We supply robot arms to builders of welding cells, who fit them into their own stations and drive them from their own cabinets.
They need a six-axis arc welding robot arm on a pedestal, for steel parts in small and middle batches.

1. Volume is 1,200 a year. It is a middle-priced product: cost counts, but not at the price of stoppages in the cell.
2. It carries 4 kg on the tool flange, with the centre of mass up to 100 mm ahead of the flange and 50 mm off its axis.
3. Reach from the swivel axis to the wrist centre is at least 1,250 mm.
4. The swivel covers at least 300°, the wrist bends at least 120° either way, and the torch turns a full circle.
5. Speeds are 210°/s for swivel, shoulder and elbow, 420°/s for roll and bend, and 600°/s for the torch's twist.
6. It returns to a point within ±0.1 mm.
7. The cabinet supplies 200 V three-phase, for 2,550 W of motors in all. The arm must hold still when power fails, and know its position after six months without power.
8. The torch welds at 350 A with 1.2 mm wire and a 20 mm torch cable. Its mount is given, with a 40 mm spigot, six M4 screws on a 49 mm circle and a 4 mm dowel. The torch cable must not catch on fixtures.
9. The pedestal stands on four M20 anchors on a 340 mm square. Everything, with feeder and torch, stays under 230 kg. The arm is set down by crane.
10. It works two shifts indoors, in spatter and grinding dust. Joints should be regreased without taking the arm apart.
11. The maker is a foundry and machine shop that assembles by hand. There is no money for large metal moulds, and some heat treatment must go outside, so ask for it only where it is needed.

The designer's answer:

**What the load asks of each axis**

1. **Link lengths.** The shoulder lies 125 mm ahead of the swivel axis, the lower arm is 550 mm long, and the wrist centre lies 735 mm ahead of the elbow and 160 mm above it. Stretched out, that reaches 125 + 550 + √(735² + 160²) = 1,427 mm. The elbow opens 78° from square for this, within its travel of −80° to +133°.

2. **Wrist load.** The flange is 146 mm from the bend axis. The load asks 39.2 N × √(246² + 50²) mm = 9.9 N m there. The wrist's own mass, about 3 kg at some 80 mm, adds 2.4 N m. The twist axis sees 39.2 × 0.05 = 2.0 N m.

3. **Drives.** Efficiency is taken as 0.8 for cycloidal reducers, 0.6 for strain wave, and 0.4 for the large sealed one at the roll axis. Static needs of shoulder, elbow and roll are estimates still to be tested.

| Axis | Motor | Ratio | Rated, N m | Static need, N m | Motor at full speed, rpm |
|---|---|---|---|---|---|
| Swivel | 750 W | 120 | 230 | none | 4,210 |
| Shoulder | 1,000 W | 141 | 358 | 335 | 4,935 |
| Elbow | 500 W | 126 | 160 | 107 | 4,410 |
| Roll | 150 W | 80 | 15 | 13 | 5,600 |
| Bend | 100 W | 75 | 14 | 12.3 | 5,250 |
| Twist | 50 W | 50 | 3.5 | 2.0 | 5,000 |

The motors add up to 2,550 W and may run at 6,000 rpm. The twist rating is set by its gearhead: 2.2 N m × 60/36 = 3.7 N m, less losses. The other reducers are rated above their motors' output: 490, 412, 245, 43 and 21 N m.

**Carrying the elbow drive on the arm**

4. A parallel linkage could leave the elbow drive on the turret. That takes 7.9 kg × 9.81 × 0.55 m = 43 N m off the shoulder, but adds a bar and its bearings and blocks the rear. By estimate the shoulder holds the load without it, though by only 7%, so motor and reducer sit on the elbow axis. The shoulder is built the same way, with a larger motor and reducer.

**Cables through joints that turn**

5. **Swivel.** A motor on the swivel axis would force the cables round the outside: 340° at the skirt's 153 mm radius is 0.9 m of sweeping slack. Instead the motor stands 70.5 mm off the axis and drives a hollow cycloidal reducer through gears of 30 and 111 teeth. The cables pass through a tube in the middle.

6. **Twist of the trunks.** The direct way from the turret's clamp to the base's is at most 57 + 181 + 185 = 423 mm, so ±170° would twist the cable by 400°/m or more. Robot cable is rated for 360°/m. The trunks therefore drop into the hollow pedestal, hang in a loop of 70 mm radius and rise again. With 1 m free, the twist is 170°/m. An acetal fairlead covers the edges they pass.

7. **Roll.** The torch cable runs through the forearm, so it can't catch there. A large-bore strain wave reducer takes a guide tube of 44 mm bore, with room for the 20 mm cable and three leads. Its motor sits 73.6 mm to the side and drives by belt.

**A wrist that is open on one side**

8. A fork would hold the wrist from both sides, but its second cheek would shut the side from which the torch cable's 34 mm coupling is fitted. One cheek carries the bend reducer, whose crossed-roller bearing takes the overhang. The bend motor lies crosswise in the forearm's belly, with a belt along the cheek.

9. Driving the twist from the forearm would need a second transmission through the bend joint. The 0.55 kg motor on the wrist costs only 0.55 × 9.81 × 0.07 = 0.4 N m. It drives a hollow spindle through a gearhead and a spur pair.

**Iron below, aluminium above**

10. Base and turret are cast iron, since their weight doesn't load the shoulder. The links above it are A356.

11. The lower arm is a box about 117 × 70 mm with walls of 10 to 13 mm. At the shoulder's peak, 1,029 N m × 58 mm / 6 × 10⁶ mm⁴ gives about 10 MPa. The screws ask more: nine M10 on a 90 mm circle need 1,029 / 0.045 / 9 / 0.15 = 16.9 kN each to hold by friction, or 77 MPa under a 20 mm washer. So the arm is T6, as are elbow housing, forearm tube, forearm head and wrist body. The covers and the roll motor's mount stay as cast.

**Stops, brakes and memory**

12. Every motor has a spring-applied brake and a multi-turn encoder. A lithium cell of about 2.4 Ah at 0.4 mA keeps the encoders for some 6,000 hours. Its board is drawn, the cell and its holder not yet.

13. Pins stop swivel and roll; urethane buffers stop shoulder, elbow and bend. They aren't sized for a run at full speed, so the controller must brake first. If it fails to, the arm can break through and strike someone: the stops of swivel, shoulder and elbow must be sized and tested to halt the full load at full speed unaided, which may cost some travel. The twist has no stop.

**How the pieces are made**

- Sand casting for the base, turret, links, mount and cast covers: patterns are affordable at 1,200 a year, large metal moulds aren't.
- Both reducer seats of the lower arm are cut in one set-up, to keep shoulder and elbow parallel.
- Laser-cut sheet for flat covers and plates; the harness cover is also bent.
- Turning for tubes, rings, pulleys, spindle and the torch's metal pieces; hobbing for gears. The twist gears are cut from tempered steel, with no later quench to distort them.
- The small twist motor's cover is moulded in ABS.
- Bought: motors, reducers, belts, bearings, seals, connectors, feeder and torch mount.

**Order of assembly and service**

1. Weld the pedestal, machine its top plate and lay in the fairlead.
2. Join swivel reducer, turret and base, then add the cable tube.
3. Anchor the pedestal, and bolt the base down on it through a notch in the turret's skirt, turned over each bolt in turn.
4. Add the swivel motor, shoulder drive, lower arm, elbow housing with its drive, and roll drive.
5. Add the forearm, bend drive and bench-built wrist.
6. Pull in the trunks and clamp them untwisted at mid-swivel; plug the leads, close the covers, and fill the swivel, shoulder, elbow and roll reducers with grease.
7. Fit feeder and torch, and pin the axes to set their zeros.

The cabinet plugs into two connectors of different sizes at the rear, so they can't be swapped.

**Check against the brief**

1. Volume: suits the processes chosen. Cost: not shown; pieces and labour have to be costed.
2. Payload: to be tested. By estimate every axis holds it, but shoulder, roll and bend have only some 7 to 15% in hand. Their loads must be worked out from weighed parts before release; an axis that falls short needs lighter links or a higher ratio.
3. Reach: met, 1,427 mm.
4. Travel: met joint by joint, with 340°, ±135° and 410°. Stronger stops may take 40° in all from the swivel, no more. Links can meet in some poses, with the lower arm far forward or the torch bent inward; the controller needs interference limits.
5. Speeds: the motors turn fast enough, but lifting the stretched arm at 210°/s takes 335 × 3.67 / 0.8 = 1,540 W from the shoulder's 1,000 W motor; roll and bend exceed their ratings too. Their overload curves must show that they bear this, or the buyer be asked for lower speeds at full load. Acceleration is to be tested.
6. Repeatability: to be tested. Play in the swivel's gears alone allows 0.12 / 55.5 / 32.5 × 1,427 = 0.09 mm at the wrist. The play of reducers and belts has yet to be added.
7. Supply: met, 200 V and 2,550 W. Holding still: every motor has a brake; their grip at full load is to be tested. Memory: about eight months by estimate, to be tested.
8. Torch: the mount is met, cut to the given sizes; welding at 350 A is to be tested. The cable runs through the arm, but lies open for some 80 mm at the feeder and over 200 mm beside the wrist's cheek; whether it catches there is to be tested; if it does, both places need a guard.
9. Anchors: met. Mass: met at an estimated 204 kg, to be weighed. Crane: with the lower arm folded back, three M10 eyes surround the estimated mass centre; to be tested by a trial lift with the pedestal. Off its pedestal the arm would need blocks, because the cable loop hangs below the base, and it could topple from them. So it stays bolted to the pedestal for lifting, transport and all repairs but those of swivel reducer, cable tube and fairlead, which are reached only from under the base. For these the trunks are drawn out and the arm is taken down to base and turret, in the reverse order of assembly, before the base is unbolted. Before the crane lets go, the pedestal is anchored to the floor or, for transport, bolted to a pallet too broad to tip with the arm stretched out.
10. Dust and spatter: lip seals and gaskets are fitted; life over two shifts is to be tested. The ABS motor cover needs a spatter shield; the wrist has taps for one, but the shield is still to be drawn. The conduit's loops tighten to about 40 mm at the ends of travel, which is tight for a 22 mm conduit. Cores would break early there, so the loops must be lengthened until they keep the radius that conduit and cables are rated for in motion; they will stand out further, and whether they clear fixtures and the welding cable at the ends of travel is to be tested. The trunks' loop (70 mm for a 15 mm cable) and the torch cable's waves in the forearm (61 mm for 20 mm) must be checked against their rated radii too, and widened if too tight. Greasing: met at swivel, shoulder, elbow and roll by nipples, and at the twist gears by a hatch. Missed at the bend reducer and twist gearhead, which have no grease nipple. Both need a grease inlet and outlet within reach from outside; how to fit them has to be worked out, and may make the wrist bulkier.
11. Maker's limits: met; no large metal moulds, and only five castings go out for T6, and the two swivel gears for case hardening.

The model that follows doesn't yet contain the changes asked for above. Stops, conduit, grease points, spatter shield and the encoders' cell with its holder hold up its release, as do the sums still owed on load, speed, play and cable radii.

design.py (build123d, millimetres) builds the pieces and their assembly, and ends with product, the parts list, where each made piece names the folder of its shop programs. Its other words: bodies: what moves as one, the first standing still; joins: how the copies of a body hold; joints: a tree, each at 0 in the pose drawn; couples: gears, screws, belts and cables; cables: drawn only; order: each copy with the way it comes from, and how far; show: about six seconds of the product at work; stands: false if it is held, hung or bolted down; mounted: what a wall, door or bench holds; yearly: how many are made in a year; spec: the ratings, loads, sizes and flows of such a product; drives: what moves each axis; tools: tool points with their payload; unit: two parts of one bought reducer or screw. Part 1 of 4:

FILE: design.py
"""Six-axis arc welding robot with a through-arm torch cable, on its pedestal."""

import math
from bisect import bisect
from functools import cache
from itertools import accumulate
from typing import NamedTuple

from build123d import *


# ---------------------------------------------------------------- sizes
# Axes. Each link has a frame of its own: its arm reaches toward -x, and the motors stand toward -y.
SHOULDER_AHEAD, SHOULDER_HIGH = 125, 375
LOWER_ARM, ELBOW_OFFSET, FOREARM, WRIST_LONG = 550, 160, 735, 146
SWIVEL, LEAN, DROOP, ROLL, BEND = 59, 27.5, 25, 13, 60

# All castings and fits
STOCK, DRAFT, LEAD_IN, PLAY, LARGE_PLAY = 3, 1.5, 0.5, 0.04, 0.1
PRESS, LARGE_PRESS = 0.025, 0.04  # stop pins in holes H7: dowels s6; spring pins as they sit
CORD, CORD_GROOVE, CORD_DEEP, GASKET, GASKET_FITTED = 2, 3, 1.6, 1, 0.8  # O-rings and flat gaskets are squeezed by a fifth
RAMP_LONG, RAMP_ANGLE, RAMP_ROUND = 1.5, 20, 2  # lead-in of a bore that an O-ring enters, ISO 3601-2
PITCH = {3: 0.5, 4: 0.7, 5: 0.8, 6: 1, 8: 1.25, 10: 1.5, 12: 1.75, 16: 2}
CLEAR = {3: 3.4, 4: 4.5, 5: 5.5, 6: 6.6, 8: 9, 10: 11, 16: 18}
COUNTERBORE = {3: 6.5, 4: 8, 5: 10, 6: 11, 8: 15, 10: 18, 16: 26}

# Pedestal
PEDESTAL_HIGH, FLOOR_PLATE, ANCHOR_SQUARE = 300, 400, 340
TOP_PLATE, PLATE_THICK, TOP_BLANK, COLUMN, COLUMN_WALL, COLUMN_CORNER = 274, 16, 18, 250, 8, 16
LOOP_R, LOOP_X, LOOP_Z, LOOP_RISE_X = 70, 20, -190, 49  # the trunks' loop in the column, from the middle of the base's sole
FAIRLEAD_BORE, FAIRLEAD_D, FAIRLEAD_HIGH, FAIRLEAD_ROUND = 152, 168, 30, 6  # lines the loop's way through the top plate
FAIRLEAD_FLANGE, FAIRLEAD_THICK, FAIRLEAD_SEAT, FAIRLEAD_PLAY = 184, 5, 5.3, 1  # its flange lies in a recess, under the base

# Base
FOOT, FOOT_THICK, BOLT_SQUARE, BOLT_SEAT, DRUM_R, DRUM_HIGH = 260, 22, 216, 14, 138, 111
BOX_END, BOX_WIDE, BOX_HIGH, MOUTH_WIDE, LID_X = 250, 152, 96, 116, 208  # connector box
DECK_UNDER, DECK_TOP, TUBE_SEAT, TUNNEL_FLOOR = 52, 76, 60, 10
DECK_BORE = 41  # centres the cable tube, and lets its wear sleeve through
SHEET, PANEL, BRACKET = 2, 3, 6  # covers; connector plate; feeder bracket
CLAMP_HIGH, CLAMP_DEEP, CLAMP_PITCH, POWER_TRUNK, SIGNAL_TRUNK = 24, 12, 24, 15, 9
STOP_D, STOP_LONG, STOP_DEEP, STOP_SLEEVE = 18, 45, 28, 28  # the swivel's two stop pins
STOP_WALL, STOP_SLOT, STOP_CHAMFER = 3.5, 2, 2  # spring pins ISO 8752
BOARD_LONG, BOARD_WIDE, BOARD_THICK, BOARD_STANDOFF = 80, 46, 1.6, 8

# Turret
SKIRT_R, SKIRT_LOW, DOME_R, DOME_HIGH, TUB_RIM, TUB_WALL = 153, 119, 135, 209, 256, 10
EAR_R, EAR_THICK = 104, 62
SWIVEL_SEAT, GEAR_LOW, GEAR_ROOF, MOTOR_DECK = 122, 148, 164, 183
MODULE, CENTRE_TEETH, PINION_TEETH, BACKLASH = 1, 111, 30, 0.06
SWIVEL_MOTOR_X = MODULE * (CENTRE_TEETH + PINION_TEETH) / 2
SIDE_FACE, CONDUIT_Y, CONDUIT_D, CUSHION_D = 166, 146, 22, 28  # harness boxes and conduit on the far side
BOX_FLOOR, BOX_WALL, BLOCK_FEET, BLOCK_HIGH, BLOCK_TOP, BLOCK_PITCH = 84, 8, 8, 28, 33, 63  # the boxes' inner wall, and the connector block on it

# Servo motors: IEC flanges 100 (pilot 95, circle 115) and 40 (pilot 30, circle 46)
BIG_FLANGE, BIG_PILOT, BIG_CIRCLE, BIG_SHAFT, BIG_COLLAR, BIG_END = 100, 95, 115, 16, 16, 29.5
SMALL_FLANGE, SMALL_PILOT, SMALL_CIRCLE, SMALL_SHAFT = 40, 30, 46, 8
BEND_MOTOR_LONG, TWIST_MOTOR_LONG = 100, 86  # 100 and 50 W, with brake and encoder
ROLL_MOTOR_LONG = 115


class Cycloid(NamedTuple):
    """The mounting faces of a cycloidal reducer."""
    pilot: float
    flange: float
    circle: float
    screw: int
    screws: int
    output: float
    output_circle: float
    output_screw: int
    bore: float
    reach: float  # from the flange's seat to the output face


SWIVEL_UNIT = Cycloid(182, 222, 204, 10, 8, 176, 140, 10, 66, SWIVEL_SEAT - DECK_TOP)
SHOULDER_UNIT = Cycloid(136, 159, 147, 6, 16, 118, 90, 10, 30, 42)
ELBOW_UNIT = Cycloid(112, 133, 123, 5, 16, 94, 72, 8, 30, 42)
DECK_RING, ARM_RING = 78, 46  # bores of the O-rings under the carriers
UNIT_SEAT, UNIT_FLANGE, ARM_WEB, OUTPUT_SCREWS = 36, 20, 16, 9  # seat behind the motor's face; web under the output screws

# Lower arm: along it, front, back, near face, far face
ARM_PARTING, ARM_WALL, ARM_BACK = 104, 13, 142
ARM_ROWS = [(40, -66, 68, 74, 114), (100, -60, 76, 70, 132), (160, -52, 76, 72, 145), (250, -47, 75, 72, 145),
            (340, -43, 74, 72, 145), (405, -43, 72, 71, 145), (460, -49, 67, 63, 130), (520, -54, 56, 62, 114)]

# Elbow housing and roll axis
ELBOW_R, ELBOW_FACE, ELBOW_BACK, SHELF = 80, -10, 55, 80
HORN_ROOT, HORN_END, HORN_TILT = 50, 104, 15  # carries the forward buffer, which leans to meet the lower arm squarely
BARREL_R, CASE_R, LOBE_R, BARREL_FRONT, CASE_FRONT, CASE_BACK, COVER_BACK = 69, 73, 41, -100, -72, -38, -30
ROLL_SEAT, ROLL_OUTPUT, ROLL_INPUT, HUB_FACE, HUB_R, HUB_CIRCLE = -72, -94, -54, -112, 70, 126
BELT_PITCH, BELT_WIDE, BELT_BACK, PITCH_LINE, GROOVE_R, GROOVE_DEEP, TOOTH_ROUND = 5, 9, 1.6, 0.57, 1.6, 2.2, 0.5  # HTD 5M
ROLL_TEETH, ROLL_CENTRES, ROLL_MOTOR_ANGLE = (30, 48), 73.6, 32  # belt 345 long
MOUNT_EDGE, MOUNT_SCREW, MOUNT_SCREWS_APART = 40, 60, 84  # the motor's mount, from the roll axis toward the motor
PULLEY_WIDE, PULLEY_FLANGE = 12, 1.2

# Forearm
TUBE_R, TUBE_WALL, TUBE_END, TUBE_FLANGE, NECK_SQUARE, NECK_SCREWS = 47, 7, -430, 12, 96, 82
HEAD_ROWS = [(-590, -20, 40, -30, 30), (-560, -38, 46, -50, 40), (-525, -46, 50, -72, 48), (-490, -48, 50, -77, 49),
             (-458, -47, 50, -76, 47), (-438, -44, 46, -68, 45)]  # along it, near, far, low, high
CHEEK_IN, CHEEK_OUT, CHEEK_R, BELT_COVER_HIGH, BELT_COVER_WALL = 35, 70, 37, 35, 4
BEND_TEETH, BEND_MOTOR_X, BEND_MOTOR_Z, MOTOR_PLATE = (20, 30), -470.5, -46, 4  # belt 670 long
BEND_SEAT, BEND_OUTPUT, BEND_INPUT, IDLER_X, IDLER_Z, IDLER_D = 43, 31.5, 77, -522, -46, 32
CLIP_HIGH, HYBRID_LEAD = 25, 6  # the twist motor's lead runs over the belt

# Wrist: the twist axis runs along -x
WEB_IN, WEB_OUT, WEB_R = 22, 33.5, 30
NOSE_R, NOSE_BACK, NOSE_FRONT, GEARBOX_BACK, GEARBOX_SQUARE = 40, -104, -136, -101, 48
TWIST_TEETH, PASSAGE, TOOL_CIRCLE, TOOL_DOWEL_ANGLE, RING_CIRCLE, RING_THICK = (36, 60), 40, 49, 30, 73, 8
TWIST_CENTRES = MODULE * sum(TWIST_TEETH) / 2
TWIST_BACKLASH = 0.035  # off each gear's teeth
CAN_LONG, CAN_WALL, CAN_DRAFT = 98, 2, 1

# ---------------------------------------------------------------- frames
UP, DOWN, REAR, FRONT, FAR, NEAR = (Vector(*v) for v in ((0, 0, 1), (0, 0, -1), (1, 0, 0), (-1, 0, 0), (0, 1, 0), (0, -1, 0)))
ORIGIN = Vector(0, 0, 0)


def facing(way, point=ORIGIN):
    """The plane through a point that looks that way."""
    across = FAR if abs(way.X) > 0.9 else REAR
    return Plane(point, x_dir=across - way * way.dot(across), z_dir=way)


def at(way, point=ORIGIN, turn=0):
    """The place of a piece whose own z points that way."""
    return facing(way, point).location * Rot(0, 0, turn)


SHOULDER = Vector(-SHOULDER_AHEAD, 0, SHOULDER_HIGH)
TURRET = Pos(0, 0, PEDESTAL_HIGH)
BASE = TURRET * Rot(0, 0, SWIVEL)
ARM = TURRET * Pos(SHOULDER) * Rot(0, LEAN, 0)
ELBOW = ARM * Pos(0, 0, LOWER_ARM) * Rot(0, -LEAN - DROOP, 0)
FORE = ELBOW * Pos(0, 0, ELBOW_OFFSET) * Rot(ROLL, 0, 0)
WRIST = FORE * Pos(-FOREARM, 0, 0) * Rot(0, -BEND, 0)
TOOL = WRIST * at(FRONT, (-WRIST_LONG, 0, 0))


# ---------------------------------------------------------------- features
def outline(corners):
    """A sketch through corners (x, y), or (x, y, radius) where they are rounded."""
    with BuildSketch() as sketch:
        with BuildLine():
            Polyline([c[:2] for c in corners], close=True)
        make_face()
        for x, y, radius in (c for c in corners if len(c) == 3):
            fillet(sketch.vertices().sort_by_distance((x, y, 0))[0], radius)
    return sketch.sketch


def oblong(x0, x1, y0, y1, radius=0):
    return outline([(x, y, radius) if radius else (x, y) for x, y in ((x0, y0), (x1, y0), (x1, y1), (x0, y1))])


def square(side, radius=0):
    return oblong(-side / 2, side / 2, -side / 2, side / 2, radius)


def loop(wheels):
    """The outline drawn taut, anticlockwise, round wheels (x, y, radius); one with a negative radius presses it in."""
    runs = []
    for (x0, y0, r0), (x1, y1, r1) in zip(wheels, wheels[1:] + wheels[:1]):
        side = math.atan2(y1 - y0, x1 - x0) - math.acos((r0 - r1) / math.hypot(x1 - x0, y1 - y0))
        runs.append([Vector(x + r * math.cos(side), y + r * math.sin(side)) for x, y, r in ((x0, y0, r0), (x1, y1, r1))])
    with BuildSketch() as sketch:
        with BuildLine():
            for (start, end), (following, _) in zip(runs, runs[1:] + runs[:1]):
                Line(start, end)
                TangentArc(end, following, tangent=end - start)
        make_face()
    return sketch.sketch


def pad(sketch, plane, high, draft=0.0, mode=Mode.ADD):
    """Extrudes a sketch from a plane; a negative height goes behind the plane."""
    way = plane.z_dir * math.copysign(1, high)
    faces = [f if f.normal_at().dot(way) > 0 else -f for f in (plane * sketch).faces()]
    return extrude(faces, abs(high), dir=way, taper=draft, mode=mode)


def turned(profile, plane=Plane.XY, mode=Mode.ADD):
    """Revolves a profile of (radius, height) about the plane's z."""
    revolve(plane.location * (Plane.XZ * outline(profile)), Axis(plane.origin, plane.z_dir), mode=mode)


def stepped(*steps, bore=0):
    """The profile of a shaft or sleeve, from steps of (diameter, from, to)."""
    return [(bore / 2, steps[0][1]), *((d / 2, z) for d, *ends in steps for z in ends), (bore / 2, steps[-1][2])]


def broken(profile, size=0.4):
    """The profile with its outer corners chamfered, as lead-ins."""
    points = [Vector(*p) for p in profile]
    sense = sum(a.cross(b).Z for a, b in zip(points, points[1:] + points[:1]))
    out = []
    for before, here, after in zip(points[-1:] + points, points, points[1:] + points[:1]):
        a, b = here - before, after - here
        if here.X and a.cross(b).Z * sense > 0 and abs(a.dot(b)) < 1e-6 and min(a.length, b.length) > 2.2 * size:
            out += [here - a.normalized() * size, here + b.normalized() * size]
        else:
            out.append(here)
    return [(round(p.X, 4), round(p.Y, 4)) for p in out]


def circle_of(way, centre, diameter, count, first=0.0):
    """Points on a bolt circle."""
    turns = [math.radians(first + 360 * k / count) for k in range(count)]
    return [facing(way, centre).from_local_coords((diameter / 2 * math.cos(t), diameter / 2 * math.sin(t), 0)) for t in turns]


def corners_of(way, centre, wide, high):
    return [facing(way, centre).from_local_coords((u * wide / 2, v * high / 2, 0)) for u, v in ((1, 1), (-1, 1), (-1, -1), (1, -1))]


class Holes(NamedTuple):
    """Like holes: "drill", "blind" (with the drill's point), "tap", "ream", "sink" (flat-bottomed), "bore" (with a ramp for an O-ring), "seat" (bored, with a lead-in) or "groove" (for an O-ring in a face).
    way points out of the metal; above is how far metal may stand over the points."""
    kind: str
    way: Vector
    points: list
    d: float
    depth: float
    above: float = 0

    def places(self, lift=0.0):
        return [at(self.way, Vector(p) + self.way * lift) for p in self.points]

    def profile(self):
        r = self.d / 2
        if self.kind == "tap":  # the tap drill goes three pitches deeper
            return stepped((self.d - PITCH[self.d], -self.depth - 3 * PITCH[self.d], -self.depth), (self.d, -self.depth, self.above))
        if self.kind == "groove":
            return stepped((self.d + CORD_GROOVE, -self.depth, 0), bore=self.d - CORD_GROOVE)
        if self.kind == "blind":
            return [(0, -self.depth - 0.3 * self.d), (r, -self.depth), (r, self.above), (0, self.above)]
        if self.kind == "bore":
            return [(0, -self.depth), (r, -self.depth), (r, -RAMP_LONG, RAMP_ROUND), (r + RAMP_LONG * math.tan(math.radians(RAMP_ANGLE)), 0), (0, 0)]
        if self.kind == "seat":
            return [(0, -self.depth), (r, -self.depth), (r, -LEAD_IN), (r + LEAD_IN, 0), (0, 0)]
        return stepped((self.d, -self.depth, self.above))

    def threads(self):
        return [{"male": False, "d": self.d, "pitch": PITCH[self.d], "from": Vector(p), "to": Vector(p) - self.way * self.depth} for p in self.points]


class Flat(NamedTuple):
    """A milled face or pocket: all that stands over it, within wide x long, is cut away."""
    way: Vector
    centre: tuple
    wide: float
    long: float
    above: float = 2 * STOCK
    corner: float = 10.5


def machine(cuts):
    """Cuts faces and holes into the piece that is being built, in their order."""
    for cut in cuts:
        if isinstance(cut, Flat):
            pad(oblong(-cut.wide / 2, cut.wide / 2, -cut.long / 2, cut.long / 2, cut.corner), facing(cut.way, cut.centre), cut.above, mode=Mode.SUBTRACT)
        else:
            hole = Solid.revolve((Plane.XZ * outline(cut.profile())).face(), 360, Axis.Z)
            add([place * hole for place in cut.places()], mode=Mode.SUBTRACT)


def counterbored(way, points, screw, grip, above, washer=False):
    """Screw holes whose heads, or washers, bear at the points."""
    return [Holes("sink", way, points, 2 * screw + 2 if washer else COUNTERBORE[screw], 0, above), Holes("drill", way, points, CLEAR[screw], grip)]


def grease_outlet(way, point, depth, d=6):
    """A plug's tap, and the way from it to a reducer."""
    return [Holes("tap", way, [point], 8, 8, 3), Holes("blind", way, [point], d, depth, 3)]


def gear_outline(teeth, backlash):
    """Involute teeth of 20 degrees, the first one on +x."""
    pitch_r = MODULE * teeth / 2
    base_r, tip_r, root_r = pitch_r * math.cos(math.radians(20)), pitch_r + MODULE, pitch_r - 1.25 * MODULE
    unrolled = lambda r: math.tan(math.acos(min(base_r / r, 1))) - math.acos(min(base_r / r, 1))
    half = lambda r: (math.pi * MODULE / 2 - backlash) / (2 * pitch_r) + unrolled(pitch_r) - unrolled(r)
    spot = lambda r, k, side: Vector(r, 0).rotate(Axis.Z, 360 * k / teeth + side * math.degrees(half(r)))
    edges = []
    for k in range(teeth):
        edges += [Edge.make_three_point_arc(*(spot(r, k, -1) for r in (root_r, pitch_r, tip_r))), Edge.make_line(spot(tip_r, k, -1), spot(tip_r, k, 1)),
                  Edge.make_three_point_arc(*(spot(r, k, 1) for r in (tip_r, pitch_r, root_r))), Edge.make_line(spot(root_r, k, 1), spot(root_r, k + 1, -1))]
    return Sketch([Face(Wire(edges))])


def section(x, y0, y1, z0, z1, n, mid):
    """A cast section across X: y0 to y1 wide at the parting mid, z0 to z1 high; n is 2 for an ellipse, 6 nearly square."""
    y, half, edges = (y0 + y1) / 2, (y1 - y0) / 2, []
    for high in (z1 - mid, z0 - mid):
        lean = math.tan(math.radians(DRAFT)) * abs(high)
        turns = [k * math.pi / 400 for k in range(401)]
        rise = [abs(math.sin(t)) ** (2 / n) if 0 < k < 400 else 0 for k, t in enumerate(turns)]
        fine = [Vector(x, y + (half - lean * r) * math.copysign(abs(math.cos(t)) ** (2 / n), math.cos(t)), mid + high * r) for t, r in zip(turns, rise)]
        run = [0, *accumulate((b - a).length for a, b in zip(fine, fine[1:]))]
        spots = [(bisect(run, s := run[-1] * k / 16) - 1, s) for k in range(1, 16)]
        points = [fine[0], *(fine[i] + (fine[i + 1] - fine[i]) * ((s - run[i]) / (run[i + 1] - run[i])) for i, s in spots), fine[-1]]
        ways = [Vector(0, -lean, way * high).normalized() * (run[-1] / 16) for way in (1, -1)]
        edges.append(Edge.make_spline(points, ways, parameters=list(range(17)), scale=False))
    return Wire(edges)


def even(rows, count):
    """Rows at even steps, on curves that pass through the given ones and never overshoot them."""
    steps = [b[0] - a[0] for a, b in zip(rows, rows[1:])]
    rates = [[(v - u) / h for u, v in zip(a, b)] for a, b, h in zip(rows, rows[1:], steps)]
    slopes = [rates[0], *([2 * p * q / (p + q) if p * q > 0 else 0 for p, q in zip(a, b)] for a, b in zip(rates, rates[1:])), rates[-1]]
    out = []
    for i in range(count):
        s, k = i * sum(steps) / (count - 1), 0
        while k < len(steps) - 1 and s > steps[k]:
            s, k = s - steps[k], k + 1
        t, h = s / steps[k], steps[k]
        out.append([(1 + 2 * t) * (1 - t) ** 2 * a + t * (1 - t) ** 2 * h * p + t * t * (3 - 2 * t) * b + t * t * (t - 1) * h * q
                    for a, b, p, q in zip(rows[k], rows[k + 1], slopes[k], slopes[k + 1])])
    return out


def flowing(rows, n, mid, plane, mode=Mode.ADD):
    """Lofts a smooth body along the plane's x through rows (x, y0, y1, z0, z1)."""
    loft([Face(plane * section(*row, n, mid)) for row in even(rows, 14)], mode=mode)


# ---------------------------------------------------------------- base
BASE_BOLTS = corners_of(UP, (0, 0, BOLT_SEAT), BOLT_SQUARE, BOLT_SQUARE)
BASE_DOWELS = Holes("ream", DOWN, [(-40, 99, 0), (-40, -99, 0)], 8, 12)
BASE_TOOLING = [Holes("drill", UP, [(x, y, DECK_TOP + 7) for x, y, _ in BASE_DOWELS.points], 7.8, DECK_TOP + 7 + STOCK),  # vents of the dowel holes, which also take the mill's fixture screws
                Holes("drill", UP, circle_of(UP, (0, 0, DECK_TOP + STOCK), 96, 3), 8.5, 31)]  # the reducer is pushed off through these
CARRIER_SCREWS = circle_of(DOWN, (0, 0, DECK_UNDER), SWIVEL_UNIT.output_circle, OUTPUT_SCREWS)
CABLE_TUBE_TAPS = Holes("tap", DOWN, circle_of(DOWN, (0, 0, TUBE_SEAT), 54, 4), 4, 9)
LID_TAPS = Holes("tap", UP, corners_of(UP, (LID_X, 0, BOX_HIGH), 62, 103), 4, 10)
PANEL_TAPS = Holes("tap", REAR, corners_of(REAR, (BOX_END, 0, BOX_HIGH / 2), MOUTH_WIDE + 16, 56), 4, 10)
BASE_STOP = Holes("ream", UP, [(154, 0, BOX_HIGH)], STOP_D, STOP_DEEP)
BASE_ZERO = Holes("ream", UP, [(143, 28, BOX_HIGH)], 6, 12)  # each axis is mastered by a pin through two reamed holes
DRAIN_WAY = REAR.rotate(Axis.Z, 60)
DRAIN_MOUTH = DRAIN_WAY * DRUM_R + UP * (DECK_TOP - 9)
SWIVEL_OUTLET = [Holes("tap", DRAIN_WAY, [DRAIN_MOUTH], 10, 13, 3), Holes("blind", DRAIN_WAY, [DRAIN_MOUTH], 8.5, DRUM_R - 29, 3),
                 Holes("drill", UP, [DRAIN_WAY * 33 + UP * DECK_TOP], 6, 8)]  # old grease leaves from under the reducer
BASE_CLAMP = Holes("tap", UP, [Vector(LID_X - 17, 0, 23)], 5, 10)
BASE_EARTH = Holes("tap", UP, [(LID_X - 16, -33, TUNNEL_FLOOR)], 5, TUNNEL_FLOOR + 2)


@cache
def base_skin():
    sole = facing(UP, (0, 0, -STOCK))
    with BuildPart() as skin:
        turned([(0, -STOCK), (DRUM_R + 12, -STOCK), (DRUM_R + 12, FOOT_THICK - 1), (DRUM_R + 0.6, FOOT_THICK + 0.5, 8), (DRUM_R - 1.6, DRUM_HIGH + STOCK), (0, DRUM_HIGH + STOCK)])
        pad(square(FOOT - 2, 26), sole, DRUM_HIGH + 10, 2, Mode.INTERSECT)  # the blend runs out on the foot's sides
        turned([(0, -STOCK), (DRUM_R + 1.5, -STOCK), (DRUM_R - 1.2, DRUM_HIGH + STOCK), (0, DRUM_HIGH + STOCK)])
        foot = pad(square(FOOT, 24), sole, FOOT_THICK + STOCK, 2, Mode.PRIVATE)
        add(foot.fillet(2, foot.edges().group_by(Axis.Z)[-1]))
        for datum in (oblong(-142, 0, -52, 52, 3), oblong(-52, 52, -142, 142, 3)):  # pads that the base is aligned by
            pad(datum, sole, 21, 2)
        pad(oblong(100, BOX_END + 5, -BOX_WIDE / 2, BOX_WIDE / 2, 5), sole, BOX_HIGH + 2 * STOCK, DRAFT)
    return skin.part


@cache
def base_rooms():
    with BuildPart() as rooms:
        turned([(0, -8), (88, -8), (86, DECK_UNDER - STOCK, 5), (31, DECK_UNDER - STOCK), (31, TUBE_SEAT - STOCK), (17, TUBE_SEAT - STOCK), (17, DECK_TOP + STOCK),
                (85, DECK_TOP + STOCK), (85, DECK_TOP + 7), (116, DECK_TOP + 7, 3), (117, DRUM_HIGH + 8), (0, DRUM_HIGH + 8)])
        pad(outline([(60, TUNNEL_FLOOR), (BOX_END + 10, TUNNEL_FLOOR), (BOX_END + 10, 80), (LID_X + 25, 80), (LID_X + 25, BOX_HIGH + 8), (LID_X - 25, BOX_HIGH + 8),
                     (LID_X - 25, 50, 6), (125, 44), (60, 44)]), facing(NEAR, (0, 44, 0)), 88)  # cable tunnel and battery room
        pad(oblong(LID_X - 3, BOX_END + 10, TUNNEL_FLOOR, 80), facing(NEAR, (0, MOUTH_WIDE / 2, 0)), MOUTH_WIDE)  # behind the sockets
        pad(oblong(-8, 8, -24, 24, 3), facing(UP, BASE_CLAMP.points[0]), -20, mode=Mode.SUBTRACT)  # seat of the cable clamp
    return rooms.part


BASE_CUTS = [
    Flat(DOWN, (55, 0, 0), 560, 440), Holes("drill", DOWN, [p - UP * BOLT_SEAT for p in BASE_BOLTS], CLEAR[16], 30), BASE_DOWELS,
    *counterbored(DOWN, CARRIER_SCREWS, 10, 28, 5), Holes("sink", DOWN, [(0, 0, TUBE_SEAT)], 68, 0, 12), CABLE_TUBE_TAPS,
    Holes("seat", DOWN, [(0, 0, TUBE_SEAT)], DECK_BORE, 21),
    Flat(UP, (0, 0, DRUM_HIGH), 440, 440), Flat(UP, (219, 0, BOX_HIGH), 160, 180), Holes("sink", UP, [(0, 0, DECK_TOP + 5)], 190, 0, 3),
    Holes("seat", UP, [(0, 0, DECK_TOP + 5)], SWIVEL_UNIT.output + LARGE_PLAY, 5), Holes("groove", UP, [(0, 0, DECK_TOP)], DECK_RING + CORD, CORD_DEEP),
    Holes("sink", UP, BASE_BOLTS, COUNTERBORE[16], 0, 18), LID_TAPS, BASE_STOP, BASE_ZERO,
    Flat(REAR, (BOX_END, 0, BOX_HIGH / 2), 310, 260), PANEL_TAPS]
BASE_JIG = [BASE_CLAMP, BASE_EARTH, *SWIVEL_OUTLET]


def make_base():
    with BuildPart() as base:
        add(base_skin())
        add(base_rooms(), mode=Mode.SUBTRACT)
        machine(BASE_TOOLING + BASE_CUTS + BASE_JIG)
    return base.part


# ---------------------------------------------------------------- turret
def motor_taps(way, centre):
    return Holes("tap", way, circle_of(way, centre, BIG_CIRCLE, 4, 45), 8, 12)


def unit_taps(unit, way, seat):
    return Holes("tap", way, circle_of(way, seat, unit.circle, unit.screws, 180 / unit.screws), unit.screw, 1.5 * unit.screw + 5)


def unit_pocket(unit, face, thick):
    """The pocket behind a motor's face that takes a reducer's case."""
    seat = face + FAR * UNIT_SEAT
    return [Holes("sink", FAR, [seat], unit.flange + 2, 0, thick - UNIT_SEAT), Holes("seat", FAR, [seat], unit.pilot, 18), unit_taps(unit, FAR, seat)]


def unit_room(unit, face, thick):
    turned(stepped((40, -8, 21), (unit.pilot - 2 * STOCK, 21, UNIT_SEAT + STOCK), (unit.flange - 4, UNIT_SEAT + STOCK, thick + 8)), facing(FAR, face))


def zero_pin(centre, angle):
    """Where the mastering pin of shoulder or elbow stands."""
    return circle_of(NEAR, centre, ZERO_CIRCLE, 1, angle)


def lead_seat(x, z, d):
    """The seat of a lead grommet in a box's inner wall."""
    return Holes("sink", FAR, [Vector(x, BOX_FLOOR, z)], d, BOX_WALL)


def block_taps(centre, turn=0):
    return Holes("tap", FAR, circle_of(FAR, centre, BLOCK_PITCH, 2, turn), 4, BOX_WALL + 2)


ZERO_CIRCLE, SHOULDER_ZERO, ELBOW_ZERO, ELBOW_PINNED = 170, 94, 263, 10  # pinned with the lower arm upright, and the forearm 10 degrees below level
PROW = [(140, -143), (195, -160), (250, -183), (305, -211), (360, -226)]  # height, and the tip of the leaning front
SWIVEL_MOTOR = Vector(SWIVEL_MOTOR_X, 0, MOTOR_DECK)
TAIL_PAD, TAIL_PAD_WIDE, TAIL_PAD_HIGH = Vector(148, 0, 233), 68, 26  # the face of the pad behind the tub
# The robot hangs on three eyes that surround its mass centre, in the transport pose: lower arm 65 degrees back, forearm 15 below level.
EYE_TAP = Holes("tap", UP, [(76, -86, 252)], 10, 20)
FAR_EYE_TAPS = Holes("tap", UP, [(53, 151, 266), (-101, 146, 182)], 10, 20)
SHOULDER_BUFFER = Holes("tap", FRONT, [(-130, 116, 168)], 8, 14)
SHOULDER_REAR_BUFFER = Holes("tap", UP, [(46, 108, 276)], 8, 14)
TURRET_BOX = Vector(14, SIDE_FACE, 224)
TURRET_OUTLET = Vector(3, CONDUIT_Y, 266)
TRUNK_GROMMET = lead_seat(5, 227, 50)
TURRET_BLOCK = TRUNK_GROMMET.points[0]
TURRET_CLAMP = Holes("tap", UP, [Vector(3, 57, 204)], 5, 10)
TURRET_EARTH = Holes("tap", FAR, [(51, BOX_FLOOR, 210)], 5, BOX_WALL + 2)
TURRET_STRAP = Holes("tap", UP, [(-22, 122, 266)], 5, 13)
BOX_COVER_LONG, BOX_COVER_WIDE = 112, 84
TURRET_COVER_TAPS = Holes("tap", FAR, corners_of(FAR, TURRET_BOX, BOX_COVER_LONG - 16, BOX_COVER_WIDE - 16), 5, 11)


def tub_section(z, tip, wall=0):
    """The tub in plan: full toward the motors' side, flat where the lower arm passes."""
    nose, tail, back = tip + wall, DOME_R + 2 - wall, EAR_THICK - 1 - wall * 0.8
    with BuildSketch(Plane.XY.offset(z)) as plan:
        with BuildLine():
            Spline((nose, 0), (0.66 * tip + wall / 2, -76 + wall), (-10, -101 + wall), (72, -96 + wall), (tail - 12, -58 + wall / 3), (tail, 0), tangents=((0.04, -1), (0.04, 1)))
            FilletPolyline((tail, 0), (tail - 2, back), (nose + 2, back), (nose, 0), radius=16 - wall)
        make_face()
    return plan.sketch


def both_ways(sketch, near, far, parting=0):
    """A boss that is drafted to both sides of the parting."""
    for high in (parting - near, parting - far):
        pad(sketch, facing(NEAR, (0, parting, 0)), high, DRAFT)


def grommet_seat(way, point):
    return [Holes("sink", way, [point], CONDUIT_D + 13, 0, 4), Holes("sink", way, [point], CONDUIT_D + 6, 14)]


def harness_box(centre, wall=0, turn=0):
    return Pos(centre.X, centre.Z) * Rot(0, 0, turn) * oblong(wall - 62, 62 - wall, wall - 48, 48 - wall, 16)


@cache
def turret_skin():
    with BuildPart() as skin:
        turned([(0, SKIRT_LOW), (SKIRT_R, SKIRT_LOW, 2), (SKIRT_R - 1, 141, 4), (DOME_R + 1, 150, 8), (DOME_R - 1, DOME_HIGH - 2, 14), (0, DOME_HIGH + 4)])
        loft([tub_section(*row) for row in PROW])
        turned([(0, -STOCK), (EAR_R - 0.2, -STOCK), (EAR_R, 0), (EAR_R - 2, EAR_THICK + STOCK, 8), (0, EAR_THICK + STOCK)], facing(FAR, SHOULDER))
        pad(outline([(-24, 200), (30, 200), (30, 268, 6), (6, 290, 5), (-22, 290, 5)]), Plane.XZ, 106, DRAFT)  # pad for a cable bracket
        pad(oblong(56, 104, 196, 258, 8), Plane.XZ, 104, DRAFT)  # boss of the lifting eye
        pad(oblong(-148, -128, 268, 288, 4), Plane.XZ, 80, DRAFT)  # boss for a lead clip
        pad(outline([(-190, 194, 4), (-140, 194), (-140, 224), (-178, 224, 4), (-190, 214, 4)]), Plane.XZ, 42, DRAFT)  # seat for the dog of an optional limit switch
        both_ways(oblong(120, TAIL_PAD.X, TAIL_PAD.Z - TAIL_PAD_HIGH / 2, TAIL_PAD.Z + TAIL_PAD_HIGH / 2, 4), -TAIL_PAD_WIDE / 2, TAIL_PAD_WIDE / 2)  # pad for a cable bracket
        pad(oblong(100, 141, SKIRT_LOW + 4, 164, 4), Plane.XZ, 70, DRAFT)  # rib on the skirt
        both_ways(oblong(-163, -130, SKIRT_LOW + 1, 156, 4), -23, 23)  # boss of the stop pin
        pad(oblong(-136, -60, 130, 187, 8), Plane.XZ, -132, DRAFT)  # seat of the shoulder's buffer
        pad(oblong(30, 62, 250, 282, 5), Plane.XZ, -122, DRAFT)  # seat of its rear buffer
        pad(oblong(-120, -82, 150, 188, 5), Plane.XZ, -162, DRAFT)  # boss of the front lifting eye
        pad(harness_box(TURRET_BOX), Plane.XZ, -SIDE_FACE - STOCK, DRAFT)
    return skin.part


@cache
def turret_rooms():
    with BuildPart() as rooms:
        loft([tub_section(z + 2, tip, TUB_WALL) for z, tip in PROW])
        split(bisect_by=Plane.XY.offset(MOTOR_DECK + STOCK))
        pad(outline([(-120, 272), (-62, 289, 60), (-24, 314, 50), (-STOCK, 352), (-STOCK, 370), (-120, 370)]), facing(REAR, (-240, 0, 0)), 216)  # the rim sweeps down from the ear
        pad(oblong(-260, -32, -STOCK, 80), Plane.XY, 400, mode=Mode.SUBTRACT)  # the ear's root stays solid
        turned(stepped((30, MOTOR_DECK, 260)), facing(UP, EYE_TAP.points[0][:2]), Mode.SUBTRACT)
        rim = outline([(-19, 370), (-21, 352), (-33, 322), (-33, 291), (8, 291), (31, 269), (48, TUB_RIM), (160, TUB_RIM), (160, 370)])
        pad(rim, facing(NEAR, (0, EAR_THICK + 2, 0)), 180)
        pad(outline([(-32, 20), (100, 20), (100, -66), (160, -66), (160, EAR_THICK + 2), (-32, EAR_THICK + 2)]), Plane.XY.offset(TUB_RIM - 8), 60)  # lower round the swivel motor
        pad(oblong(-34, 0, 292, 370), facing(NEAR, (0, -20, 0)), 100)
        pad(harness_box(TURRET_BOX, 15), facing(NEAR, (0, BOX_FLOOR, 0)), BOX_FLOOR - SIDE_FACE - 8)
        pad(harness_box(TURRET_BOX, 15), facing(NEAR, (0, BOX_FLOOR - BOX_WALL, 0)), 46)
        turned(stepped((TRUNK_GROMMET.d - 8, -14, 6)), facing(FAR, TURRET_BLOCK))  # the leads' window
        turned(stepped((22, -31, 0)), facing(UP, FAR_EYE_TAPS.points[0]), Mode.SUBTRACT)
        pad(oblong(-40, 16, -7, 24), facing(UP, TURRET_CLAMP.points[0]), -20, mode=Mode.SUBTRACT)  # seat of the cable clamp
        unit_room(SHOULDER_UNIT, SHOULDER, EAR_THICK)
        turned(stepped((172, SKIRT_LOW - 5, GEAR_ROOF - STOCK), (34, GEAR_ROOF - STOCK, MOTOR_DECK + 8)))
    return rooms.part


SWIVEL_NIPPLE = Holes("tap", UP, [(-6, -52, MOTOR_DECK + 1)], 6, 8)
SHOULDER_OUTLET = grease_outlet(UP, SHOULDER + (28, 17, EAR_R - 7), 54)  # from the reducer's motor side
TUB_DRAIN = Holes("drill", REAR, [(DOME_R + 2, -20, MOTOR_DECK + STOCK + 4.1)], 8, 14)
DRIVER_NOTCH = Holes("sink", DOWN, [Vector(SKIRT_R + 3, 0, SKIRT_LOW).rotate(Axis.Z, 38)], 32, 31)  # turned over each base bolt, it lets a straight driver down
TURRET_TOOLING = Holes("drill", DOWN, [Vector(145, 0, SKIRT_LOW).rotate(Axis.Z, a) for a in (27, 49, 110)], 6.6, 30)  # for the mill's fixture screws
STOP_PIN = Holes("ream", DOWN, [(-149, 0, SKIRT_LOW)], STOP_D, STOP_DEEP)  # meets the sleeved pin on the base; the dog is a round pin
TURRET_JIG = [TURRET_CLAMP, TURRET_EARTH, block_taps(TURRET_BLOCK), TURRET_STRAP, TUB_DRAIN, *SHOULDER_OUTLET, Holes("tap", FRONT, [(-190, y, 205) for y in (-22, -35)], 4, 8)]
TURRET_CUTS = [
    Holes("sink", DOWN, [(0, 0, SWIVEL_SEAT)], SWIVEL_UNIT.flange + 6, 0, 4), Holes("seat", DOWN, [(0, 0, SWIVEL_SEAT)], SWIVEL_UNIT.pilot + LARGE_PLAY, 18),
    Holes("sink", DOWN, [(0, 0, GEAR_ROOF)], 178, 0, GEAR_ROOF - SWIVEL_SEAT - 18), Holes("seat", DOWN, [(0, 0, GEAR_ROOF)], 50, 5),
    Holes("sink", DOWN, [(0, 0, GEAR_ROOF + 5)], 41, MOTOR_DECK - GEAR_ROOF), unit_taps(SWIVEL_UNIT, DOWN, (0, 0, SWIVEL_SEAT)), TURRET_TOOLING, STOP_PIN,
    DRIVER_NOTCH, Holes("ream", DOWN, [(*BASE_ZERO.points[0][:2], SKIRT_LOW)], BASE_ZERO.d, 30),
    Flat(UP, SWIVEL_MOTOR, 103, 103, 4), Holes("seat", UP, [SWIVEL_MOTOR], BIG_PILOT, 7), Holes("sink", UP, [SWIVEL_MOTOR - UP * 7], 36, 13),
    motor_taps(UP, SWIVEL_MOTOR), Holes("sink", UP, EYE_TAP.points + FAR_EYE_TAPS.points, 28, 0, 9), EYE_TAP, FAR_EYE_TAPS,
    Holes("sink", UP, TURRET_STRAP.points, 40, 0, 5), Holes("sink", UP, SHOULDER_OUTLET[0].points, 14, 0, 6),
    Holes("sink", UP, SWIVEL_NIPPLE.points, 14, 0, 3), SWIVEL_NIPPLE, Holes("drill", UP, SWIVEL_NIPPLE.points, 5, 22),
    *grommet_seat(UP, TURRET_OUTLET), Holes("sink", UP, SHOULDER_REAR_BUFFER.points, 40, 0, 5), SHOULDER_REAR_BUFFER,
    Holes("sink", FAR, [SHOULDER + FAR * EAR_THICK], 236, 0, 2 * STOCK), *unit_pocket(SHOULDER_UNIT, SHOULDER, EAR_THICK),
    Flat(FAR, TURRET_BOX, 280, 260), TURRET_COVER_TAPS, TRUNK_GROMMET,
    Flat(NEAR, SHOULDER, 108, 108, 4), Holes("seat", NEAR, [SHOULDER], BIG_PILOT, 7), motor_taps(NEAR, SHOULDER),
    Holes("ream", NEAR, zero_pin(SHOULDER + NEAR * STOCK, SHOULDER_ZERO), 6, EAR_THICK + STOCK + 1), Holes("tap", NEAR, zero_pin(SHOULDER + NEAR * STOCK, SHOULDER_ZERO + 90), 5, 10, 1),
    Holes("tap", NEAR, [(-20, -151, 134)], 4, 8, 1),
    Holes("tap", NEAR, [(6, -106, 260), (6, -106, 231)], 8, 9, 1), Holes("tap", NEAR, [(-138, -80, 278)], 6, 7, 1), Holes("drill", NEAR, [(-48, -98, 267)], 5, 14, 3),
    Holes("sink", FRONT, SHOULDER_BUFFER.points, 28, 0, 6), SHOULDER_BUFFER]


def make_turret():
    with BuildPart() as turret:
        add(turret_skin())
        add(turret_rooms(), mode=Mode.SUBTRACT)
        machine(TURRET_CUTS + TURRET_JIG)
    return turret.part


# ---------------------------------------------------------------- lower arm
ALONG_ARM = Plane(ORIGIN, x_dir=UP, z_dir=FAR)
ARM_FOOT = Vector(0, UNIT_SEAT + SHOULDER_UNIT.reach, 0)  # the two reducers' output faces
ARM_HEAD = Vector(0, ELBOW_FACE + UNIT_SEAT + ELBOW_UNIT.reach, LOWER_ARM)
ARM_ENDS = [(SHOULDER_UNIT, ARM_FOOT, 92, EAR_THICK + 2), (ELBOW_UNIT, ARM_HEAD, 72, ELBOW_BACK + 2)]
ARM_WINDOWS = (215, 345)  # the core's prints, under the harness cover
HARNESS_COVER, HARNESS_LONG, HARNESS_WIDE = Vector(14, ARM_BACK, 280), 210, 80
HARNESS_TAPS = Holes("tap", FAR, [HARNESS_COVER + (x, 0, z) for x in (-33, 33) for z in (-92, 0, 92)], 4, 8.5)


def output_screws(unit, face):
    return circle_of(FAR, face + FAR * ARM_WEB, unit.output_circle, OUTPUT_SCREWS)


@cache
def arm_skin():
    parting = facing(NEAR, (0, ARM_PARTING, 0))
    with BuildPart() as skin:
        flowing(ARM_ROWS, 9, ARM_PARTING, ALONG_ARM)
        for _, face, r, near in ARM_ENDS:
            turned([(0, near - STOCK), (r - 1.5, near - STOCK), (r, ARM_PARTING), (r - 1, ARM_PARTING + 14, 12), (0, ARM_PARTING + 14)], facing(FAR, (0, 0, face.Z)))
        both_ways(outline([(-40, 160), (-40, 232), (-58, 216, 6), (-58, 176, 6)]), 84, 132, ARM_PARTING)  # meets the shoulder's buffer
        both_ways(outline([(-34, 372), (-34, 426), (-51, 414, 5), (-51, 384, 5)]), 76, 132, ARM_PARTING)
        pad(outline([(-36, 410, 7), (6, 398, 9), (12, 442, 7), (-30, 452, 7)]), parting, ARM_PARTING - 61, DRAFT)  # pad for a cable bracket
        turned([(0, 0), (8.5, 0), (7, ARM_PARTING - ELBOW_BACK - 4, 2), (0, ARM_PARTING - ELBOW_BACK - 4)], facing(NEAR, zero_pin((0, ARM_PARTING, LOWER_ARM), ELBOW_ZERO)[0]))  # boss of the mastering hole
    return skin.part


@cache
def arm_rooms():
    with BuildPart() as rooms:
        flowing([(z, x0 + ARM_WALL, x1 - ARM_WALL, y0 + ARM_WALL, y1 - ARM_WALL) for z, x0, x1, y0, y1 in ARM_ROWS[1:-1]], 5, ARM_PARTING, ALONG_ARM)
        for z in ARM_WINDOWS:
            pad(oblong(HARNESS_COVER.X - 22, HARNESS_COVER.X + 22, z - 32, z + 32, 16), facing(NEAR, (0, ARM_BACK + 8, 0)), 36)
    return rooms.part


ARM_NIPPLES = Holes("tap", FAR, [(0, ARM_PARTING + 14, z) for z in (0, LOWER_ARM)], 6, 8)  # grease enters at the carrier, and leaves behind the reducer
ARM_GREASE_WAYS = Holes("drill", FAR, ARM_NIPPLES.points, 5, 68)
ARM_TOOLING = Holes("drill", FAR, [circle_of(FAR, (0, ARM_PARTING + 14, face.Z), unit.output - 10, 1, angle)[0] for unit, face, _, _ in ARM_ENDS for angle in (20, 180)],
                    6.6, 62)  # for the mill's fixture screws; the carriers are pushed out through them
ARM_STRAP = Holes("tap", FAR, [(-12, ARM_BACK, 164)], 5, 13)
BRACKET_TAPS = Holes("tap", NEAR, [(-27, 75, 155), (-2, 75, 155), (20, 74, 402), (-9, 64, 412)], 6, 6)  # for the user's cable brackets

ARM_CUTS = [
    *(cut for unit, face, r, near in ARM_ENDS for cut in (
        Holes("sink", NEAR, [(0, near, face.Z)], 2 * r + 24, 0, 2 * STOCK), Holes("sink", NEAR, [face + NEAR * 8], unit.pilot + 2, 0, face.Y - 8 - near),
        Holes("seat", NEAR, [face + NEAR * 8], unit.output, 8), Holes("groove", NEAR, [face], ARM_RING + CORD, CORD_DEEP))),
    Holes("sink", NEAR, BRACKET_TAPS.points, 13, 0, 5), BRACKET_TAPS,
    Holes("tap", NEAR, [(62, 75, 346), (-43, 76, 397)], 6, 8, 3), Holes("tap", NEAR, [(-26, 61, 436), (-12, 61, 433), (-22, 61, 420)], 3, 6),
    Holes("ream", NEAR, zero_pin((0, EAR_THICK + 2, 0), SHOULDER_ZERO) + zero_pin((0, ELBOW_BACK + 4, LOWER_ARM), ELBOW_ZERO), 6, 10),
    Flat(FAR, HARNESS_COVER, 280, 480), HARNESS_TAPS, ARM_STRAP,
    *(cut for unit, face, _, _ in ARM_ENDS for cut in counterbored(FAR, output_screws(unit, face), unit.output_screw, ARM_WEB + 1, 136 - ARM_WEB - face.Y, washer=True))]


def make_lower_arm():
    with BuildPart() as arm:
        add(arm_skin())
        add(arm_rooms(), mode=Mode.SUBTRACT)
        machine([ARM_TOOLING, ARM_GREASE_WAYS, ARM_NIPPLES, *ARM_CUTS])
    return arm.part


# ---------------------------------------------------------------- elbow housing
ELBOW_MOTOR = Vector(0, ELBOW_FACE, 0)
LOBE_Y, LOBE_Z = (-ROLL_CENTRES * f(math.radians(ROLL_MOTOR_ANGLE)) for f in (math.cos, math.sin))
ELBOW_BOX = Vector(-26, SIDE_FACE, 174)  # upright, so that the arm folds far over backward
ELBOW_INLET = Vector(ELBOW_BOX.X, CONDUIT_Y, ELBOW_BOX.Z - 56)
LEAD_GROMMET = lead_seat(-13, ELBOW_BOX.Z, 34)
ELBOW_BLOCK = Vector(-20, BOX_FLOOR, ELBOW_BOX.Z)
ELBOW_EARTH = Holes("tap", FAR, [(-51.5, BOX_FLOOR, 160)], 5, 10)
ELBOW_COVER_TAPS = Holes("tap", FAR, corners_of(FAR, ELBOW_BOX, BOX_COVER_WIDE - 16, BOX_COVER_LONG - 16), 5, 11)
HORN_SEAT = Vector(-95, 88, 52)
ELBOW_BUFFER = Holes("tap", DOWN.rotate(Axis.Y, -HORN_TILT), [HORN_SEAT], 8, 14)
HORN_CUTS = [Flat(ELBOW_BUFFER.way, HORN_SEAT + FAR * 8, 60, 46), ELBOW_BUFFER]
ELBOW_REAR_BUFFER = Holes("tap", REAR, [(18, 112, 144)], 8, 14)
SHELF_TAPS = Holes("tap", UP, corners_of(UP, (30, 22, SHELF), 24, 40), 6, 11.5)
ELBOW_PIN = Holes("ream", FAR, zero_pin((0, ELBOW_BACK, 0), ELBOW_ZERO - ELBOW_PINNED), 6, 13)


def on_roll(x, lobe=False):
    """A point on the roll axis, or on its motor's axis."""
    return Vector(x, LOBE_Y * lobe, ELBOW_OFFSET + LOBE_Z * lobe)


def belt_case(inset=0.0):
    return loop([(0, 0, CASE_R - inset), (LOBE_Y, LOBE_Z, LOBE_R - inset)])


ROLL_UNIT_TAPS = Holes("tap", FRONT, circle_of(FRONT, on_roll(ROLL_SEAT), 103, 8, 22.5), 4, 8)
ROLL_COVER_TAPS = Holes("tap", REAR, circle_of(REAR, on_roll(CASE_BACK), 126, 4, -45)[:3], 4, 10)
MOUNT = at(REAR, on_roll(CASE_BACK, True), ROLL_MOTOR_ANGLE)  # its x runs toward the roll axis
MOUNT_SCREWS = [Vector(ROLL_CENTRES - MOUNT_SCREW, side * MOUNT_SCREWS_APART / 2, 0) for side in (1, -1)]
MOUNT_TAPS = Holes("tap", REAR, [(MOUNT * Pos(point)).position for point in MOUNT_SCREWS], 4, 10)


@cache
def elbow_skin():
    with BuildPart() as skin:
        turned([(0, ELBOW_FACE - STOCK), (ELBOW_R - 0.5, ELBOW_FACE - STOCK, 4), (ELBOW_R, 0), (ELBOW_R - 1.5, ELBOW_BACK + STOCK), (0, ELBOW_BACK + STOCK)], facing(FAR))
        both_ways(outline([(-60, -30), (60, -30), (56, SHELF + STOCK + 1, 4), (-44, SHELF + STOCK + 1), (-44, 150), (-98, 150), (-101, 86), (-112, 60, 6), (-90, 50, 14), (-78, 14)]),
                  ELBOW_FACE - STOCK + 1, ELBOW_BACK - 1)
        pad(outline([(-15, -STOCK, 3), (15, -STOCK, 3), (36, 20, 8), (36, 36, 8), (3, 36, 6), (-13, 13, 6)]),
            Plane(at(NEAR, (HORN_SEAT.X, HORN_ROOT, HORN_SEAT.Z), HORN_TILT)), HORN_ROOT - HORN_END, DRAFT)  # horn of the forward buffer
        case = pad(belt_case(), facing(REAR, on_roll(CASE_FRONT)), CASE_BACK + STOCK - CASE_FRONT, mode=Mode.PRIVATE)
        add(case.fillet(6, case.edges().group_by(Axis.X)[0]))
        turned([(0, BARREL_FRONT - STOCK), (BARREL_R, BARREL_FRONT - STOCK), (BARREL_R + 1, CASE_FRONT + 8), (0, CASE_FRONT + 8)], facing(REAR, on_roll(0)))
        pad(outline([(0, 50), (0, 110), (LOBE_Y - 8, 110), (LOBE_Y - 8, 81), (-16, 76, 14), (-11, 50)]), facing(REAR, (CASE_FRONT + 1, 0, 0)), 30)  # blends the belt case into the ring
        pad(outline([(-96, 128, 5), (-70, 118), (-70, 150), (-96, 146, 5)]), Plane.XZ, 76, DRAFT)  # boss of the grease inlet
        pad(oblong(BARREL_FRONT - 2, -84, 154, 174, 3), Plane.XZ, 73, DRAFT)  # seat of the zero mark
        pad(loop([(0, 0, 7), (-12, 0, 10)]), Plane(at(NEAR, ELBOW_PIN.points[0] + FAR * (STOCK - 1), ELBOW_ZERO - ELBOW_PINNED)), 14)  # mastering lug
        pad(harness_box(ELBOW_BOX, turn=90), Plane.XZ, -SIDE_FACE - STOCK, DRAFT)
    return skin.part


@cache
def elbow_rooms():
    with BuildPart() as rooms:
        turned(stepped((110, BARREL_FRONT - 8, ROLL_SEAT - STOCK), (87, ROLL_SEAT - STOCK, CASE_BACK)), facing(REAR, on_roll(0)))
        pad(loop([(0, 0, 50), (LOBE_Y, LOBE_Z, 32)]), facing(REAR, on_roll(-57)), 30)
        pad(oblong(CASE_BACK + STOCK, 70, SHELF + STOCK, 240), facing(NEAR, (0, CASE_R + 3, 0)), CASE_R + 8)  # open behind the belt case
        pad(harness_box(ELBOW_BOX, 15, 90), facing(NEAR, (0, BOX_FLOOR, 0)), BOX_FLOOR - SIDE_FACE - 8)
        turned(stepped((LEAD_GROMMET.d - 8, -14, 6)), facing(FAR, LEAD_GROMMET.points[0]))  # the leads' window
        unit_room(ELBOW_UNIT, ELBOW_MOTOR, ELBOW_BACK - ELBOW_FACE)
    return rooms.part


ROLL_NIPPLE = Holes("tap", NEAR, [(-86, -74, 137)], 6, 8)
ELBOW_OUTLET, ROLL_OUTLET = grease_outlet(UP, (-3, 7, SHELF), 64), grease_outlet(UP, on_roll(ROLL_SEAT + 3) + UP * (CASE_R - 3), 25, 4)
MARK_OUT, MARK_UP = 71, 4  # the two marks face each other when the roll axis is at zero
ELBOW_MARK = on_roll(-93) + (0, -MARK_OUT, MARK_UP)
ROLL_POST = Holes("ream", FRONT, [on_roll(BARREL_FRONT) + DOWN * (HUB_R + 8)], 8, 13)  # the hub's pins meet it 3 degrees past the roll's limits


def roll_pin(x):
    """Where the roll axis's mastering pin stands, from that axis."""
    return circle_of(REAR, (x, 0, 0), 129, 1, 135)


ELBOW_CUTS = [
    Holes("sink", FAR, [(0, ELBOW_BACK, 0)], 190, 0, 2 * STOCK), ELBOW_PIN, *unit_pocket(ELBOW_UNIT, ELBOW_MOTOR, ELBOW_BACK - ELBOW_FACE),
    Flat(FAR, ELBOW_BOX, 260, 280), ELBOW_COVER_TAPS, LEAD_GROMMET,
    Flat(NEAR, ELBOW_MOTOR, 106, 106, 6), Holes("seat", NEAR, [ELBOW_MOTOR], BIG_PILOT, 7), motor_taps(NEAR, ELBOW_MOTOR),
    Holes("sink", NEAR, ROLL_NIPPLE.points, 12, 0, 3), ROLL_NIPPLE, Holes("drill", NEAR, ROLL_NIPPLE.points, 5, 24), Flat(NEAR, ELBOW_MARK, 26, 26, 3, 6.5),
    Holes("sink", FRONT, [on_roll(BARREL_FRONT)], 174, 0, 14), Holes("seat", FRONT, [on_roll(BARREL_FRONT)], 120, 8), Holes("sink", FRONT, [on_roll(ROLL_SEAT)], 115, 0, 20),
    Holes("seat", FRONT, [on_roll(ROLL_SEAT)], 93, 16), ROLL_UNIT_TAPS, ROLL_POST, Holes("ream", FRONT, [roll_pin(BARREL_FRONT)[0] + on_roll(0)], 4, 8),
    Flat(REAR, (CASE_BACK, -29, 174), 209, 180), Flat(REAR, (CASE_BACK, -74, 90), 110, 50), ROLL_COVER_TAPS, MOUNT_TAPS,
    Holes("sink", REAR, ELBOW_REAR_BUFFER.points, 26, 0, 4), ELBOW_REAR_BUFFER,
    Flat(UP, (40, 13, SHELF), 100, 86, 5), SHELF_TAPS, Holes("sink", UP, ROLL_OUTLET[0].points, 12, 0, 7),
    *grommet_seat(DOWN, ELBOW_INLET)]
CLIP_WAYS = [(NEAR.rotate(Axis.X, 40), on_roll(-88), BARREL_R), (NEAR.rotate(Axis.X, -20), on_roll(-64, True), LOBE_R)]  # taps for the user's cable clips
ELBOW_JIG = [*ELBOW_OUTLET, *ROLL_OUTLET, ELBOW_EARTH, block_taps(ELBOW_BLOCK, 90), *(Holes("tap", way, [centre + way * (r + 0.5)], 5, 6) for way, centre, r in CLIP_WAYS)]


def make_elbow_housing():
    with BuildPart() as housing:
        add(elbow_skin())
        add(elbow_rooms(), mode=Mode.SUBTRACT)
        machine(ELBOW_CUTS + HORN_CUTS + ELBOW_JIG)
    return housing.part


SLEEVE_R, SLEEVE_HIGH, GUIDE_CIRCLE, COVER_THICK = 32, 30, 62, COVER_BACK - CASE_BACK
GUIDE_TAPS = Holes("tap", FRONT, circle_of(FRONT, on_roll(CASE_BACK), GUIDE_CIRCLE, 4), 4, 12)


def case_plate(start, end, place):
    """The part of the belt case's back that lies between two distances from the roll axis."""
    shape = loop([(ROLL_CENTRES, 0, CASE_R), (0, 0, LOBE_R)]) & oblong(ROLL_CENTRES - end, ROLL_CENTRES - start, -80, 80)
    plate = pad(shape, Plane(place).offset(-STOCK), COVER_THICK + STOCK + 2, 2, Mode.PRIVATE)
    add(plate.fillet(2, plate.faces().sort_by(Axis(place))[-1].edges()))


@cache
def roll_cover_skin():
    with BuildPart() as skin:
        case_plate(-80, MOUNT_EDGE - 1, MOUNT)
    return skin.part


ROLL_COVER_CUTS = [
    Flat(FRONT, on_roll(CASE_BACK), 380, 380), Holes("seat", FRONT, [on_roll(CASE_BACK)], 50, 11), Holes("drill", FRONT, ROLL_COVER_TAPS.points, CLEAR[4], 11),
    Holes("sink", REAR, [on_roll(COVER_BACK)], 80, 0, 3), Holes("sink", REAR, [p + REAR * COVER_THICK for p in ROLL_COVER_TAPS.points], 9, 0, 3)]


def make_roll_cover():
    with BuildPart() as cover:
        add(roll_cover_skin())
        machine([*ROLL_COVER_CUTS, GUIDE_TAPS])
    return cover.part


@cache
def mount_skin():
    with BuildPart() as skin:
        case_plate(MOUNT_EDGE, 130, Location())
        turned([(SLEEVE_R - 0.5, COVER_THICK), (SLEEVE_R - 1.5, SLEEVE_HIGH, 1), (SLEEVE_R - 4.5, SLEEVE_HIGH, 1), (SLEEVE_R - 5.5, COVER_THICK)])
    return skin.part


ROLL_MOTOR_TAPS = Holes("tap", DOWN, circle_of(DOWN, ORIGIN, SMALL_CIRCLE, 2, 45), 4, 12)
MOUNT_SLOTS = [point + FRONT for point in MOUNT_SCREWS]  # the mount slides 3 in, to take the belt, and 1 out
MOUNT_CUTS = [
    Flat(DOWN, ORIGIN, 260, 300), Holes("seat", DOWN, [ORIGIN], SMALL_PILOT, 11), *(Flat(DOWN, point + UP * 11, 8.6, 4.6, 11, 2.25) for point in MOUNT_SLOTS),
    Holes("sink", UP, [UP * COVER_THICK], 53, 0, 3), *(Holes("sink", UP, [point + UP * COVER_THICK], 14, 0, 3) for point in MOUNT_SLOTS)]


def make_roll_motor_mount():
    """It carries the roll motor, so that the belt is meshed and tensioned with the roll cover off."""
    with BuildPart() as mount:
        add(mount_skin())
        machine([*MOUNT_CUTS, ROLL_MOTOR_TAPS])
    return mount.part


# ---------------------------------------------------------------- forearm
ALONG_FORE = Plane(ORIGIN, x_dir=REAR, z_dir=NEAR)
ROOT_SCREWS = circle_of(FRONT, (HUB_FACE, 0, 0), HUB_CIRCLE, 8, 22.5)
NECK_TAPS = Holes("tap", REAR, corners_of(REAR, (TUBE_END, 0, 0), NECK_SCREWS, NECK_SCREWS), 5, 11)
NECK_DOWEL = Holes("ream", REAR, [(TUBE_END, 41, 24)], 4, 5)
TUBE_MARK = Vector(-119, -MARK_OUT, MARK_UP)


@cache
def tube_skin():
    root = HUB_FACE - TUBE_FLANGE
    with BuildPart() as skin:
        turned([(0, TUBE_END - STOCK), (TUBE_R - 0.5, TUBE_END - STOCK), (TUBE_R + 1, -212, 80), (57, -168, 40), (55, root, 3), (HUB_R, root, 2), (HUB_R, HUB_FACE + STOCK), (0, HUB_FACE + STOCK)], facing(REAR))
        pad(square(NECK_SQUARE, 11), facing(REAR, (TUBE_END - STOCK, 0, 0)), TUBE_FLANGE + STOCK)
        pad(outline([(0, 30), (0, 69), (-26, 76, 10), (-68, 42, 10), (-69, 0), (-30, 0)]), facing(REAR, (root + 0.5, 0, 0)), TUBE_FLANGE + STOCK - 0.5)  # mastering lug
        pad(oblong(root - 4, HUB_FACE + 2, -6, 14, 3), Plane.XZ, 73, DRAFT)  # seat of the zero mark
        pad(outline([(-228, -26, 3), (-156, -42, 4), (-152, -12, 4), (-228, -14, 3)]), Plane.XZ, 52, DRAFT)  # pad for a cable bracket
    return skin.part


@cache
def tube_rooms():
    with BuildPart() as rooms:
        turned([(0, TUBE_END - 8), (34, TUBE_END - 8), (34, TUBE_END + 14), (TUBE_R - TUBE_WALL, TUBE_END + 30), (TUBE_R - TUBE_WALL + 1, -212), (48, -168, 30), (47, -140), (41, -126),
                (41, HUB_FACE + 8), (0, HUB_FACE + 8)], facing(REAR))
    return rooms.part


TUBE_CUTS = [
    Flat(REAR, (HUB_FACE, 0, 0), 320, 320), Holes("seat", REAR, [(HUB_FACE, 0, 0)], 90, 4), Holes("drill", REAR, ROOT_SCREWS, CLEAR[5], 15), Holes("ream", REAR, roll_pin(HUB_FACE), 4, 14),
    Flat(FRONT, (TUBE_END, 0, 0), 260, 260), Holes("seat", FRONT, [(TUBE_END, 0, 0)], 76, 4), Holes("drill", FRONT, NECK_TAPS.points, CLEAR[5], 14), NECK_DOWEL._replace(way=FRONT, depth=6),
    Flat(NEAR, TUBE_MARK, 44, 44, 3), Holes("tap", NEAR, [(-164, -52, -22), (-164, -52, -33)], 4, 6, 3)]


def make_forearm_tube():
    with BuildPart() as tube:
        add(tube_skin())
        add(tube_rooms(), mode=Mode.SUBTRACT)
        machine(TUBE_CUTS)
    return tube.part
